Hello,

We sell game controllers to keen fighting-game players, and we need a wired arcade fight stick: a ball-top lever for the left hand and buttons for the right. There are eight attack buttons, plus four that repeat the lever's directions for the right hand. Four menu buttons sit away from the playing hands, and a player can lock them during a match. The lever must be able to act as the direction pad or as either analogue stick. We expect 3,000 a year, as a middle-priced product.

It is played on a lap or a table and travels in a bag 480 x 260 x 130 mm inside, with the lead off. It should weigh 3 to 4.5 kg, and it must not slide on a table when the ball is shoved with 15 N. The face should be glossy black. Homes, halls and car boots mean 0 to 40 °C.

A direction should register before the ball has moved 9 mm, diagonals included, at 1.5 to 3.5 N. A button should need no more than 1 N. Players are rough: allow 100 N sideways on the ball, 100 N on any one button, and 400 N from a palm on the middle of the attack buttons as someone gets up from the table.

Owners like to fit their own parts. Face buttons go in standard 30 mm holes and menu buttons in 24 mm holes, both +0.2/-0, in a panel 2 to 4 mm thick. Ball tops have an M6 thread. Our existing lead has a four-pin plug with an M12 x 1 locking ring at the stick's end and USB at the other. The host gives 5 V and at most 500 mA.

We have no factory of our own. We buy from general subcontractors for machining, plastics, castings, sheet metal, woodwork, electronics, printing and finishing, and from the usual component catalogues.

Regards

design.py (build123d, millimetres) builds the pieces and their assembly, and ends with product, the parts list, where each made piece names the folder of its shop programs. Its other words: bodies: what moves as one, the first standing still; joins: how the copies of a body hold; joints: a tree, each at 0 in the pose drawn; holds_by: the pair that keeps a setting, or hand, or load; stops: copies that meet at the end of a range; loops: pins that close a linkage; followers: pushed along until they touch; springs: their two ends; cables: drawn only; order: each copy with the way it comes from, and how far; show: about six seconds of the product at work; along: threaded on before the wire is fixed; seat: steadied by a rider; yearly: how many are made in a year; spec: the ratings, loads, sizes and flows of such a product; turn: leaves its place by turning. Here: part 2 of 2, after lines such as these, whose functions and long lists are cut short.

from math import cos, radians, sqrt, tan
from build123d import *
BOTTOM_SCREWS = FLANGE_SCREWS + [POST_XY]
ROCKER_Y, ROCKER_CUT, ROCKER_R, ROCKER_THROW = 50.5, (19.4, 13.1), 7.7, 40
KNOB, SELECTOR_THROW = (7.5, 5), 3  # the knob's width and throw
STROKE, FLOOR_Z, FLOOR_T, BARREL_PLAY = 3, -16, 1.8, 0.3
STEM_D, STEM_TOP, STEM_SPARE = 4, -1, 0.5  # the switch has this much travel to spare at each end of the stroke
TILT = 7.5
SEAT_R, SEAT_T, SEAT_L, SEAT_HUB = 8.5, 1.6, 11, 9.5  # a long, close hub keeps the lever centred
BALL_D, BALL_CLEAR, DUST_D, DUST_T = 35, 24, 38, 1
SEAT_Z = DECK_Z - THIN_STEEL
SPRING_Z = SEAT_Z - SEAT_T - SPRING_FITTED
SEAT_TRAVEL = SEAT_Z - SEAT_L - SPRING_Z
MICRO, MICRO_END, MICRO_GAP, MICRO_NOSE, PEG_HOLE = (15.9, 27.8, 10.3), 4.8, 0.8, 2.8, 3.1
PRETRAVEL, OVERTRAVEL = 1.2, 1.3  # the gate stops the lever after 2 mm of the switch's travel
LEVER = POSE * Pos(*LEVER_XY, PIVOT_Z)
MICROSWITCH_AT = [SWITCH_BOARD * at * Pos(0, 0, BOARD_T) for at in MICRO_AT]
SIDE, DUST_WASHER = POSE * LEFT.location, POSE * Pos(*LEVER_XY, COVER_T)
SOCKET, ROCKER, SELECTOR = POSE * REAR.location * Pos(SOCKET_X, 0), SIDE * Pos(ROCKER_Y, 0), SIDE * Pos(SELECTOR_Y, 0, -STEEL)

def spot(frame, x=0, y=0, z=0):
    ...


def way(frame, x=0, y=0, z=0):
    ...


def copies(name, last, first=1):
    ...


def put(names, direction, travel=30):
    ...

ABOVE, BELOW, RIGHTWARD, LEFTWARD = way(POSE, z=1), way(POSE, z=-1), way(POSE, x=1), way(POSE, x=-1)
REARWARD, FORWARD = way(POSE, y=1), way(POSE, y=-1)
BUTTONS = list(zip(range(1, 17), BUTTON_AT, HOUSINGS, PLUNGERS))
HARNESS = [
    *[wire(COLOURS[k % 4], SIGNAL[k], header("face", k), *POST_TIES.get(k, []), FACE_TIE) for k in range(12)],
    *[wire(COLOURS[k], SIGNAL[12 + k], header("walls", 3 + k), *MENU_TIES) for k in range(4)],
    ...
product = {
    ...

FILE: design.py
    "joints": [
        # The spring brings the lever back to the centre. A pull on the ball also lifts the shaft, by the seat's travel
        {"name": "lever", "type": "ball", "on": "case", "moves": "stick", "at": spot(LEVER), "axis": ABOVE,
         "range": {"tilt": [-TILT, TILT], "lean": [-TILT, TILT], "turn": [-180, 180]}, "holds_by": "hand"},
        {"name": "seat", "type": "slide", "on": "stick", "moves": "seat", "at": spot(LEVER, z=SEAT_Z), "axis": BELOW, "range": [0, SEAT_TRAVEL]},
        {"name": "washer", "type": "turn-slide", "on": "case", "moves": "washer", "at": spot(DUST_WASHER, x=-150), "axis": RIGHTWARD, "about": ABOVE,
         "range": {"slide": [-3, 3], "turn": [-2, 2]}},
        {"name": "rocker", "type": "hinge", "on": "case", "moves": "rocker", "at": spot(ROCKER), "axis": ABOVE, "range": [0, ROCKER_THROW],
         "holds_by": ["Rocker switch-1", "Rocker paddle-1"]},
        {"name": "selector", "type": "slide", "on": "case", "moves": "selector", "at": spot(SELECTOR), "axis": REARWARD,
         "range": [-SELECTOR_THROW, SELECTOR_THROW], "holds_by": ["Slide switch-1", "Slide knob-1"]},
        *[{"name": f"direction {k}", "type": "slide", "on": "case", "moves": f"direction {k}", "at": spot(at, z=MICRO[2] / 2), "axis": way(at, x=1),
           "range": [0, PRETRAVEL + OVERTRAVEL]} for k, at in enumerate(MICROSWITCH_AT, 1)],
        *[{"name": f"button {k}", "type": "slide", "on": "case", "moves": f"button {k}", "at": spot(at), "axis": way(at, z=-1), "range": [0, STROKE]}
          for k, at, _, _ in BUTTONS],
        # Each switch's own spring keeps its stem against the plunger, and lifts both.
        *[{"name": f"stem {k}", "type": "slide", "on": "case", "moves": f"stem {k}", "at": spot(at, z=STEM_TOP), "axis": way(at, z=-1),
           "range": [-STEM_SPARE, STROKE + STEM_SPARE]} for k, at, _, _ in BUTTONS],
    ],
    "stops": [
        *[{"joint": joint, "at": at, "between": ["Actuator-1", "Gate-1"]} for joint in ("lever.tilt", "lever.lean") for at in (-TILT, TILT)],
        *[{"joint": f"button {k}", "at": at, "between": [plunger, housing]} for k, _, housing, plunger in BUTTONS for at in (0, STROKE)],
    ],
    "loops": [{"between": ["washer", "stick"], "type": "slot", "at": spot(DUST_WASHER, z=DUST_T / 2), "along": ABOVE, "axis": RIGHTWARD}],
    "followers": [
        {"joint": "seat", "between": ["Spring seat-1", "Thrust washer-1"], "toward": -1},
        *[{"joint": f"direction {k}", "between": [f"Microswitch button-{k}", "Actuator-1"], "toward": -1} for k in range(1, 5)],
        *[{"joint": f"stem {k}", "between": [f"Switch stem-{k}", plunger], "toward": -1} for k, _, _, plunger in BUTTONS],
    ],
    "springs": [{"copy": "Spring-1", "from": ["stick", spot(LEVER, z=SPRING_Z)], "to": ["seat", spot(LEVER, z=SEAT_Z - SEAT_T)]}],
    "cables": HARNESS,
    "order": [
        {"put": ["Case-1"]},
        put(copies("Clinch nut", 10), BELOW, 60),  # pressed straight in, through the notches in the flanges
        put(copies("Clinch nut", 16, 11), ABOVE, 60),  # and through the holes in the control plate
        put(copies("Standoff", 4) + ["Post stud-1"], ABOVE),
        {"group": "bracket", "steps": [{"put": ["Lever bracket-1"]}, put(copies("Clinch nut", 20, 17), ABOVE)]},
        put(["Stiffener-1"], BELOW, 60),
        put(["@bracket"], BELOW, 60),  # welded in a jig that has pins in the lever and button holes
        # The weldment is coated here, with its threads and the seats of the earth lug and the socket masked.
        put(["Post-1"], BELOW, 60),
        put(["Cover-1"], ABOVE),
        *[{"group": f"button {k}", "steps": [{"put": [housing]}, put([f"Button switch-{k}", f"Switch stem-{k}"], way(at, z=1)), put([plunger], way(at, z=1))]}
          for k, at, housing, plunger in BUTTONS],
        *[put([f"@button {k}"], way(at, z=1), 35) for k, at, _, _ in BUTTONS],
        put(copies("Cover screw", 10), ABOVE),  # at 0.3 N m, once the buttons have located the cover
        put(["Rocker switch-1", "Rocker paddle-1"], LEFTWARD),
        put(["Slide switch-1", "Slide knob-1"], RIGHTWARD, 10),
        put(copies("Side screw", 2) + ["Earth screw-1"], LEFTWARD),
        put(["Earth lug-1"], RIGHTWARD, 10),
        put(["Earth nut-1"], RIGHTWARD, 10),
        put(["Socket-1"], REARWARD),
        put(["Socket nut-1"], FORWARD, 20),
        {"group": "switches", "steps": [{"put": ["Switch board-1"]},
                                        *[put([f"Microswitch-{k}", f"Microswitch button-{k}"], BELOW) for k in range(1, 5)]]},
        {"group": "lever", "steps": [
            # The pivot goes in with silicone damping grease, and the seat stays dry on its washer: both damp the lever's swing back.
            {"put": ["Lever body-1"]}, put(["Pivot-1"], ABOVE), put(["Shaft-1"], ABOVE, 45), put(["Mounting plate-1"], ABOVE, 55),
            put(copies("Body screw", 4), ABOVE), put(["Thrust washer-1"], BELOW), put(["Spring seat-1"], BELOW), put(["Spring-1"], BELOW),
            put(["Actuator-1"], BELOW), put(["E-clip-1"], LEFTWARD, 15), put(["@switches"], BELOW), put(["Gate-1"], BELOW),
            put(copies("Gate washer", 4), BELOW), put(copies("Gate screw", 4), BELOW)]},
        put(["@lever"], BELOW, 110),
        put(copies("Lever screw", 4), BELOW, 55),
        put(["Main board-1"], BELOW, 55),
        put(copies("Board screw", 4), BELOW, 55),
        put(["Dust washer-1"], ABOVE, 40),
        put(["Shaft cover-1"], ABOVE, 50),
        {"group": "ball", "steps": [{"put": ["Ball insert-1"]}, put(["Ball-1"], ABOVE)]},  # moulded round the insert
        put(["@ball"], ABOVE),  # screwed on, while a screwdriver holds the shaft
        put(["Bottom plate-1"], BELOW),  # once the harness is plugged in
        put(copies("Bottom screw", len(BOTTOM_SCREWS)), BELOW),
        put(["Pad-1"], BELOW),
    ],
    "show": [
        {"move": {"rocker": ROCKER_THROW, "selector": SELECTOR_THROW}, "seconds": 0.6},
        {"move": {"lever.tilt": TILT, "lever.lean": 0}, "seconds": 0.5},
        {"move": {"lever.tilt": TILT, "lever.lean": TILT}, "seconds": 0.5},
        {"move": {"lever.tilt": -TILT, "lever.lean": TILT, "button 1": STROKE, "button 6": STROKE}, "seconds": 0.8},
        {"move": {"lever.tilt": -TILT, "lever.lean": -TILT, "button 1": 0, "button 6": 0, "button 3": STROKE, "button 8": STROKE}, "seconds": 0.8},
        {"move": {"lever.tilt": 0, "lever.lean": 0, "button 3": 0, "button 8": 0}, "seconds": 0.6},
        {"move": {f"button {k}": STROKE for k in (9, 10, 11, 12)}, "seconds": 0.5},
        {"move": {f"button {k}": STROKE * (k < 9) for k in (2, 4, 5, 7, 9, 10, 11, 12)}, "seconds": 0.5},
        {"move": {f"button {k}": STROKE * (k == 16) for k in (2, 4, 5, 7, 16)}, "seconds": 0.5},
        {"move": {"button 16": 0, "rocker": 0, "selector": 0}, "seconds": 0.6},
    ],
    "spec": {"volts": 5, "watts": 0.5, "grams": 4000, "size": [432, 117, 229],  # 0.5 W is the rating of a low-power USB device
             "mates": [["Socket-1", "M12x1"]],  # the ring of the detachable USB lead
             "work": [{"drive": "lever.tilt", "by": "hand", "out": "direction 3", "travel": 2, "newtons": 1}],
             "loads": [{"on": "Ball-1", "newtons": 100, "way": RIGHTWARD}, {"joint": "button 6", "newtons": 100}]},
}
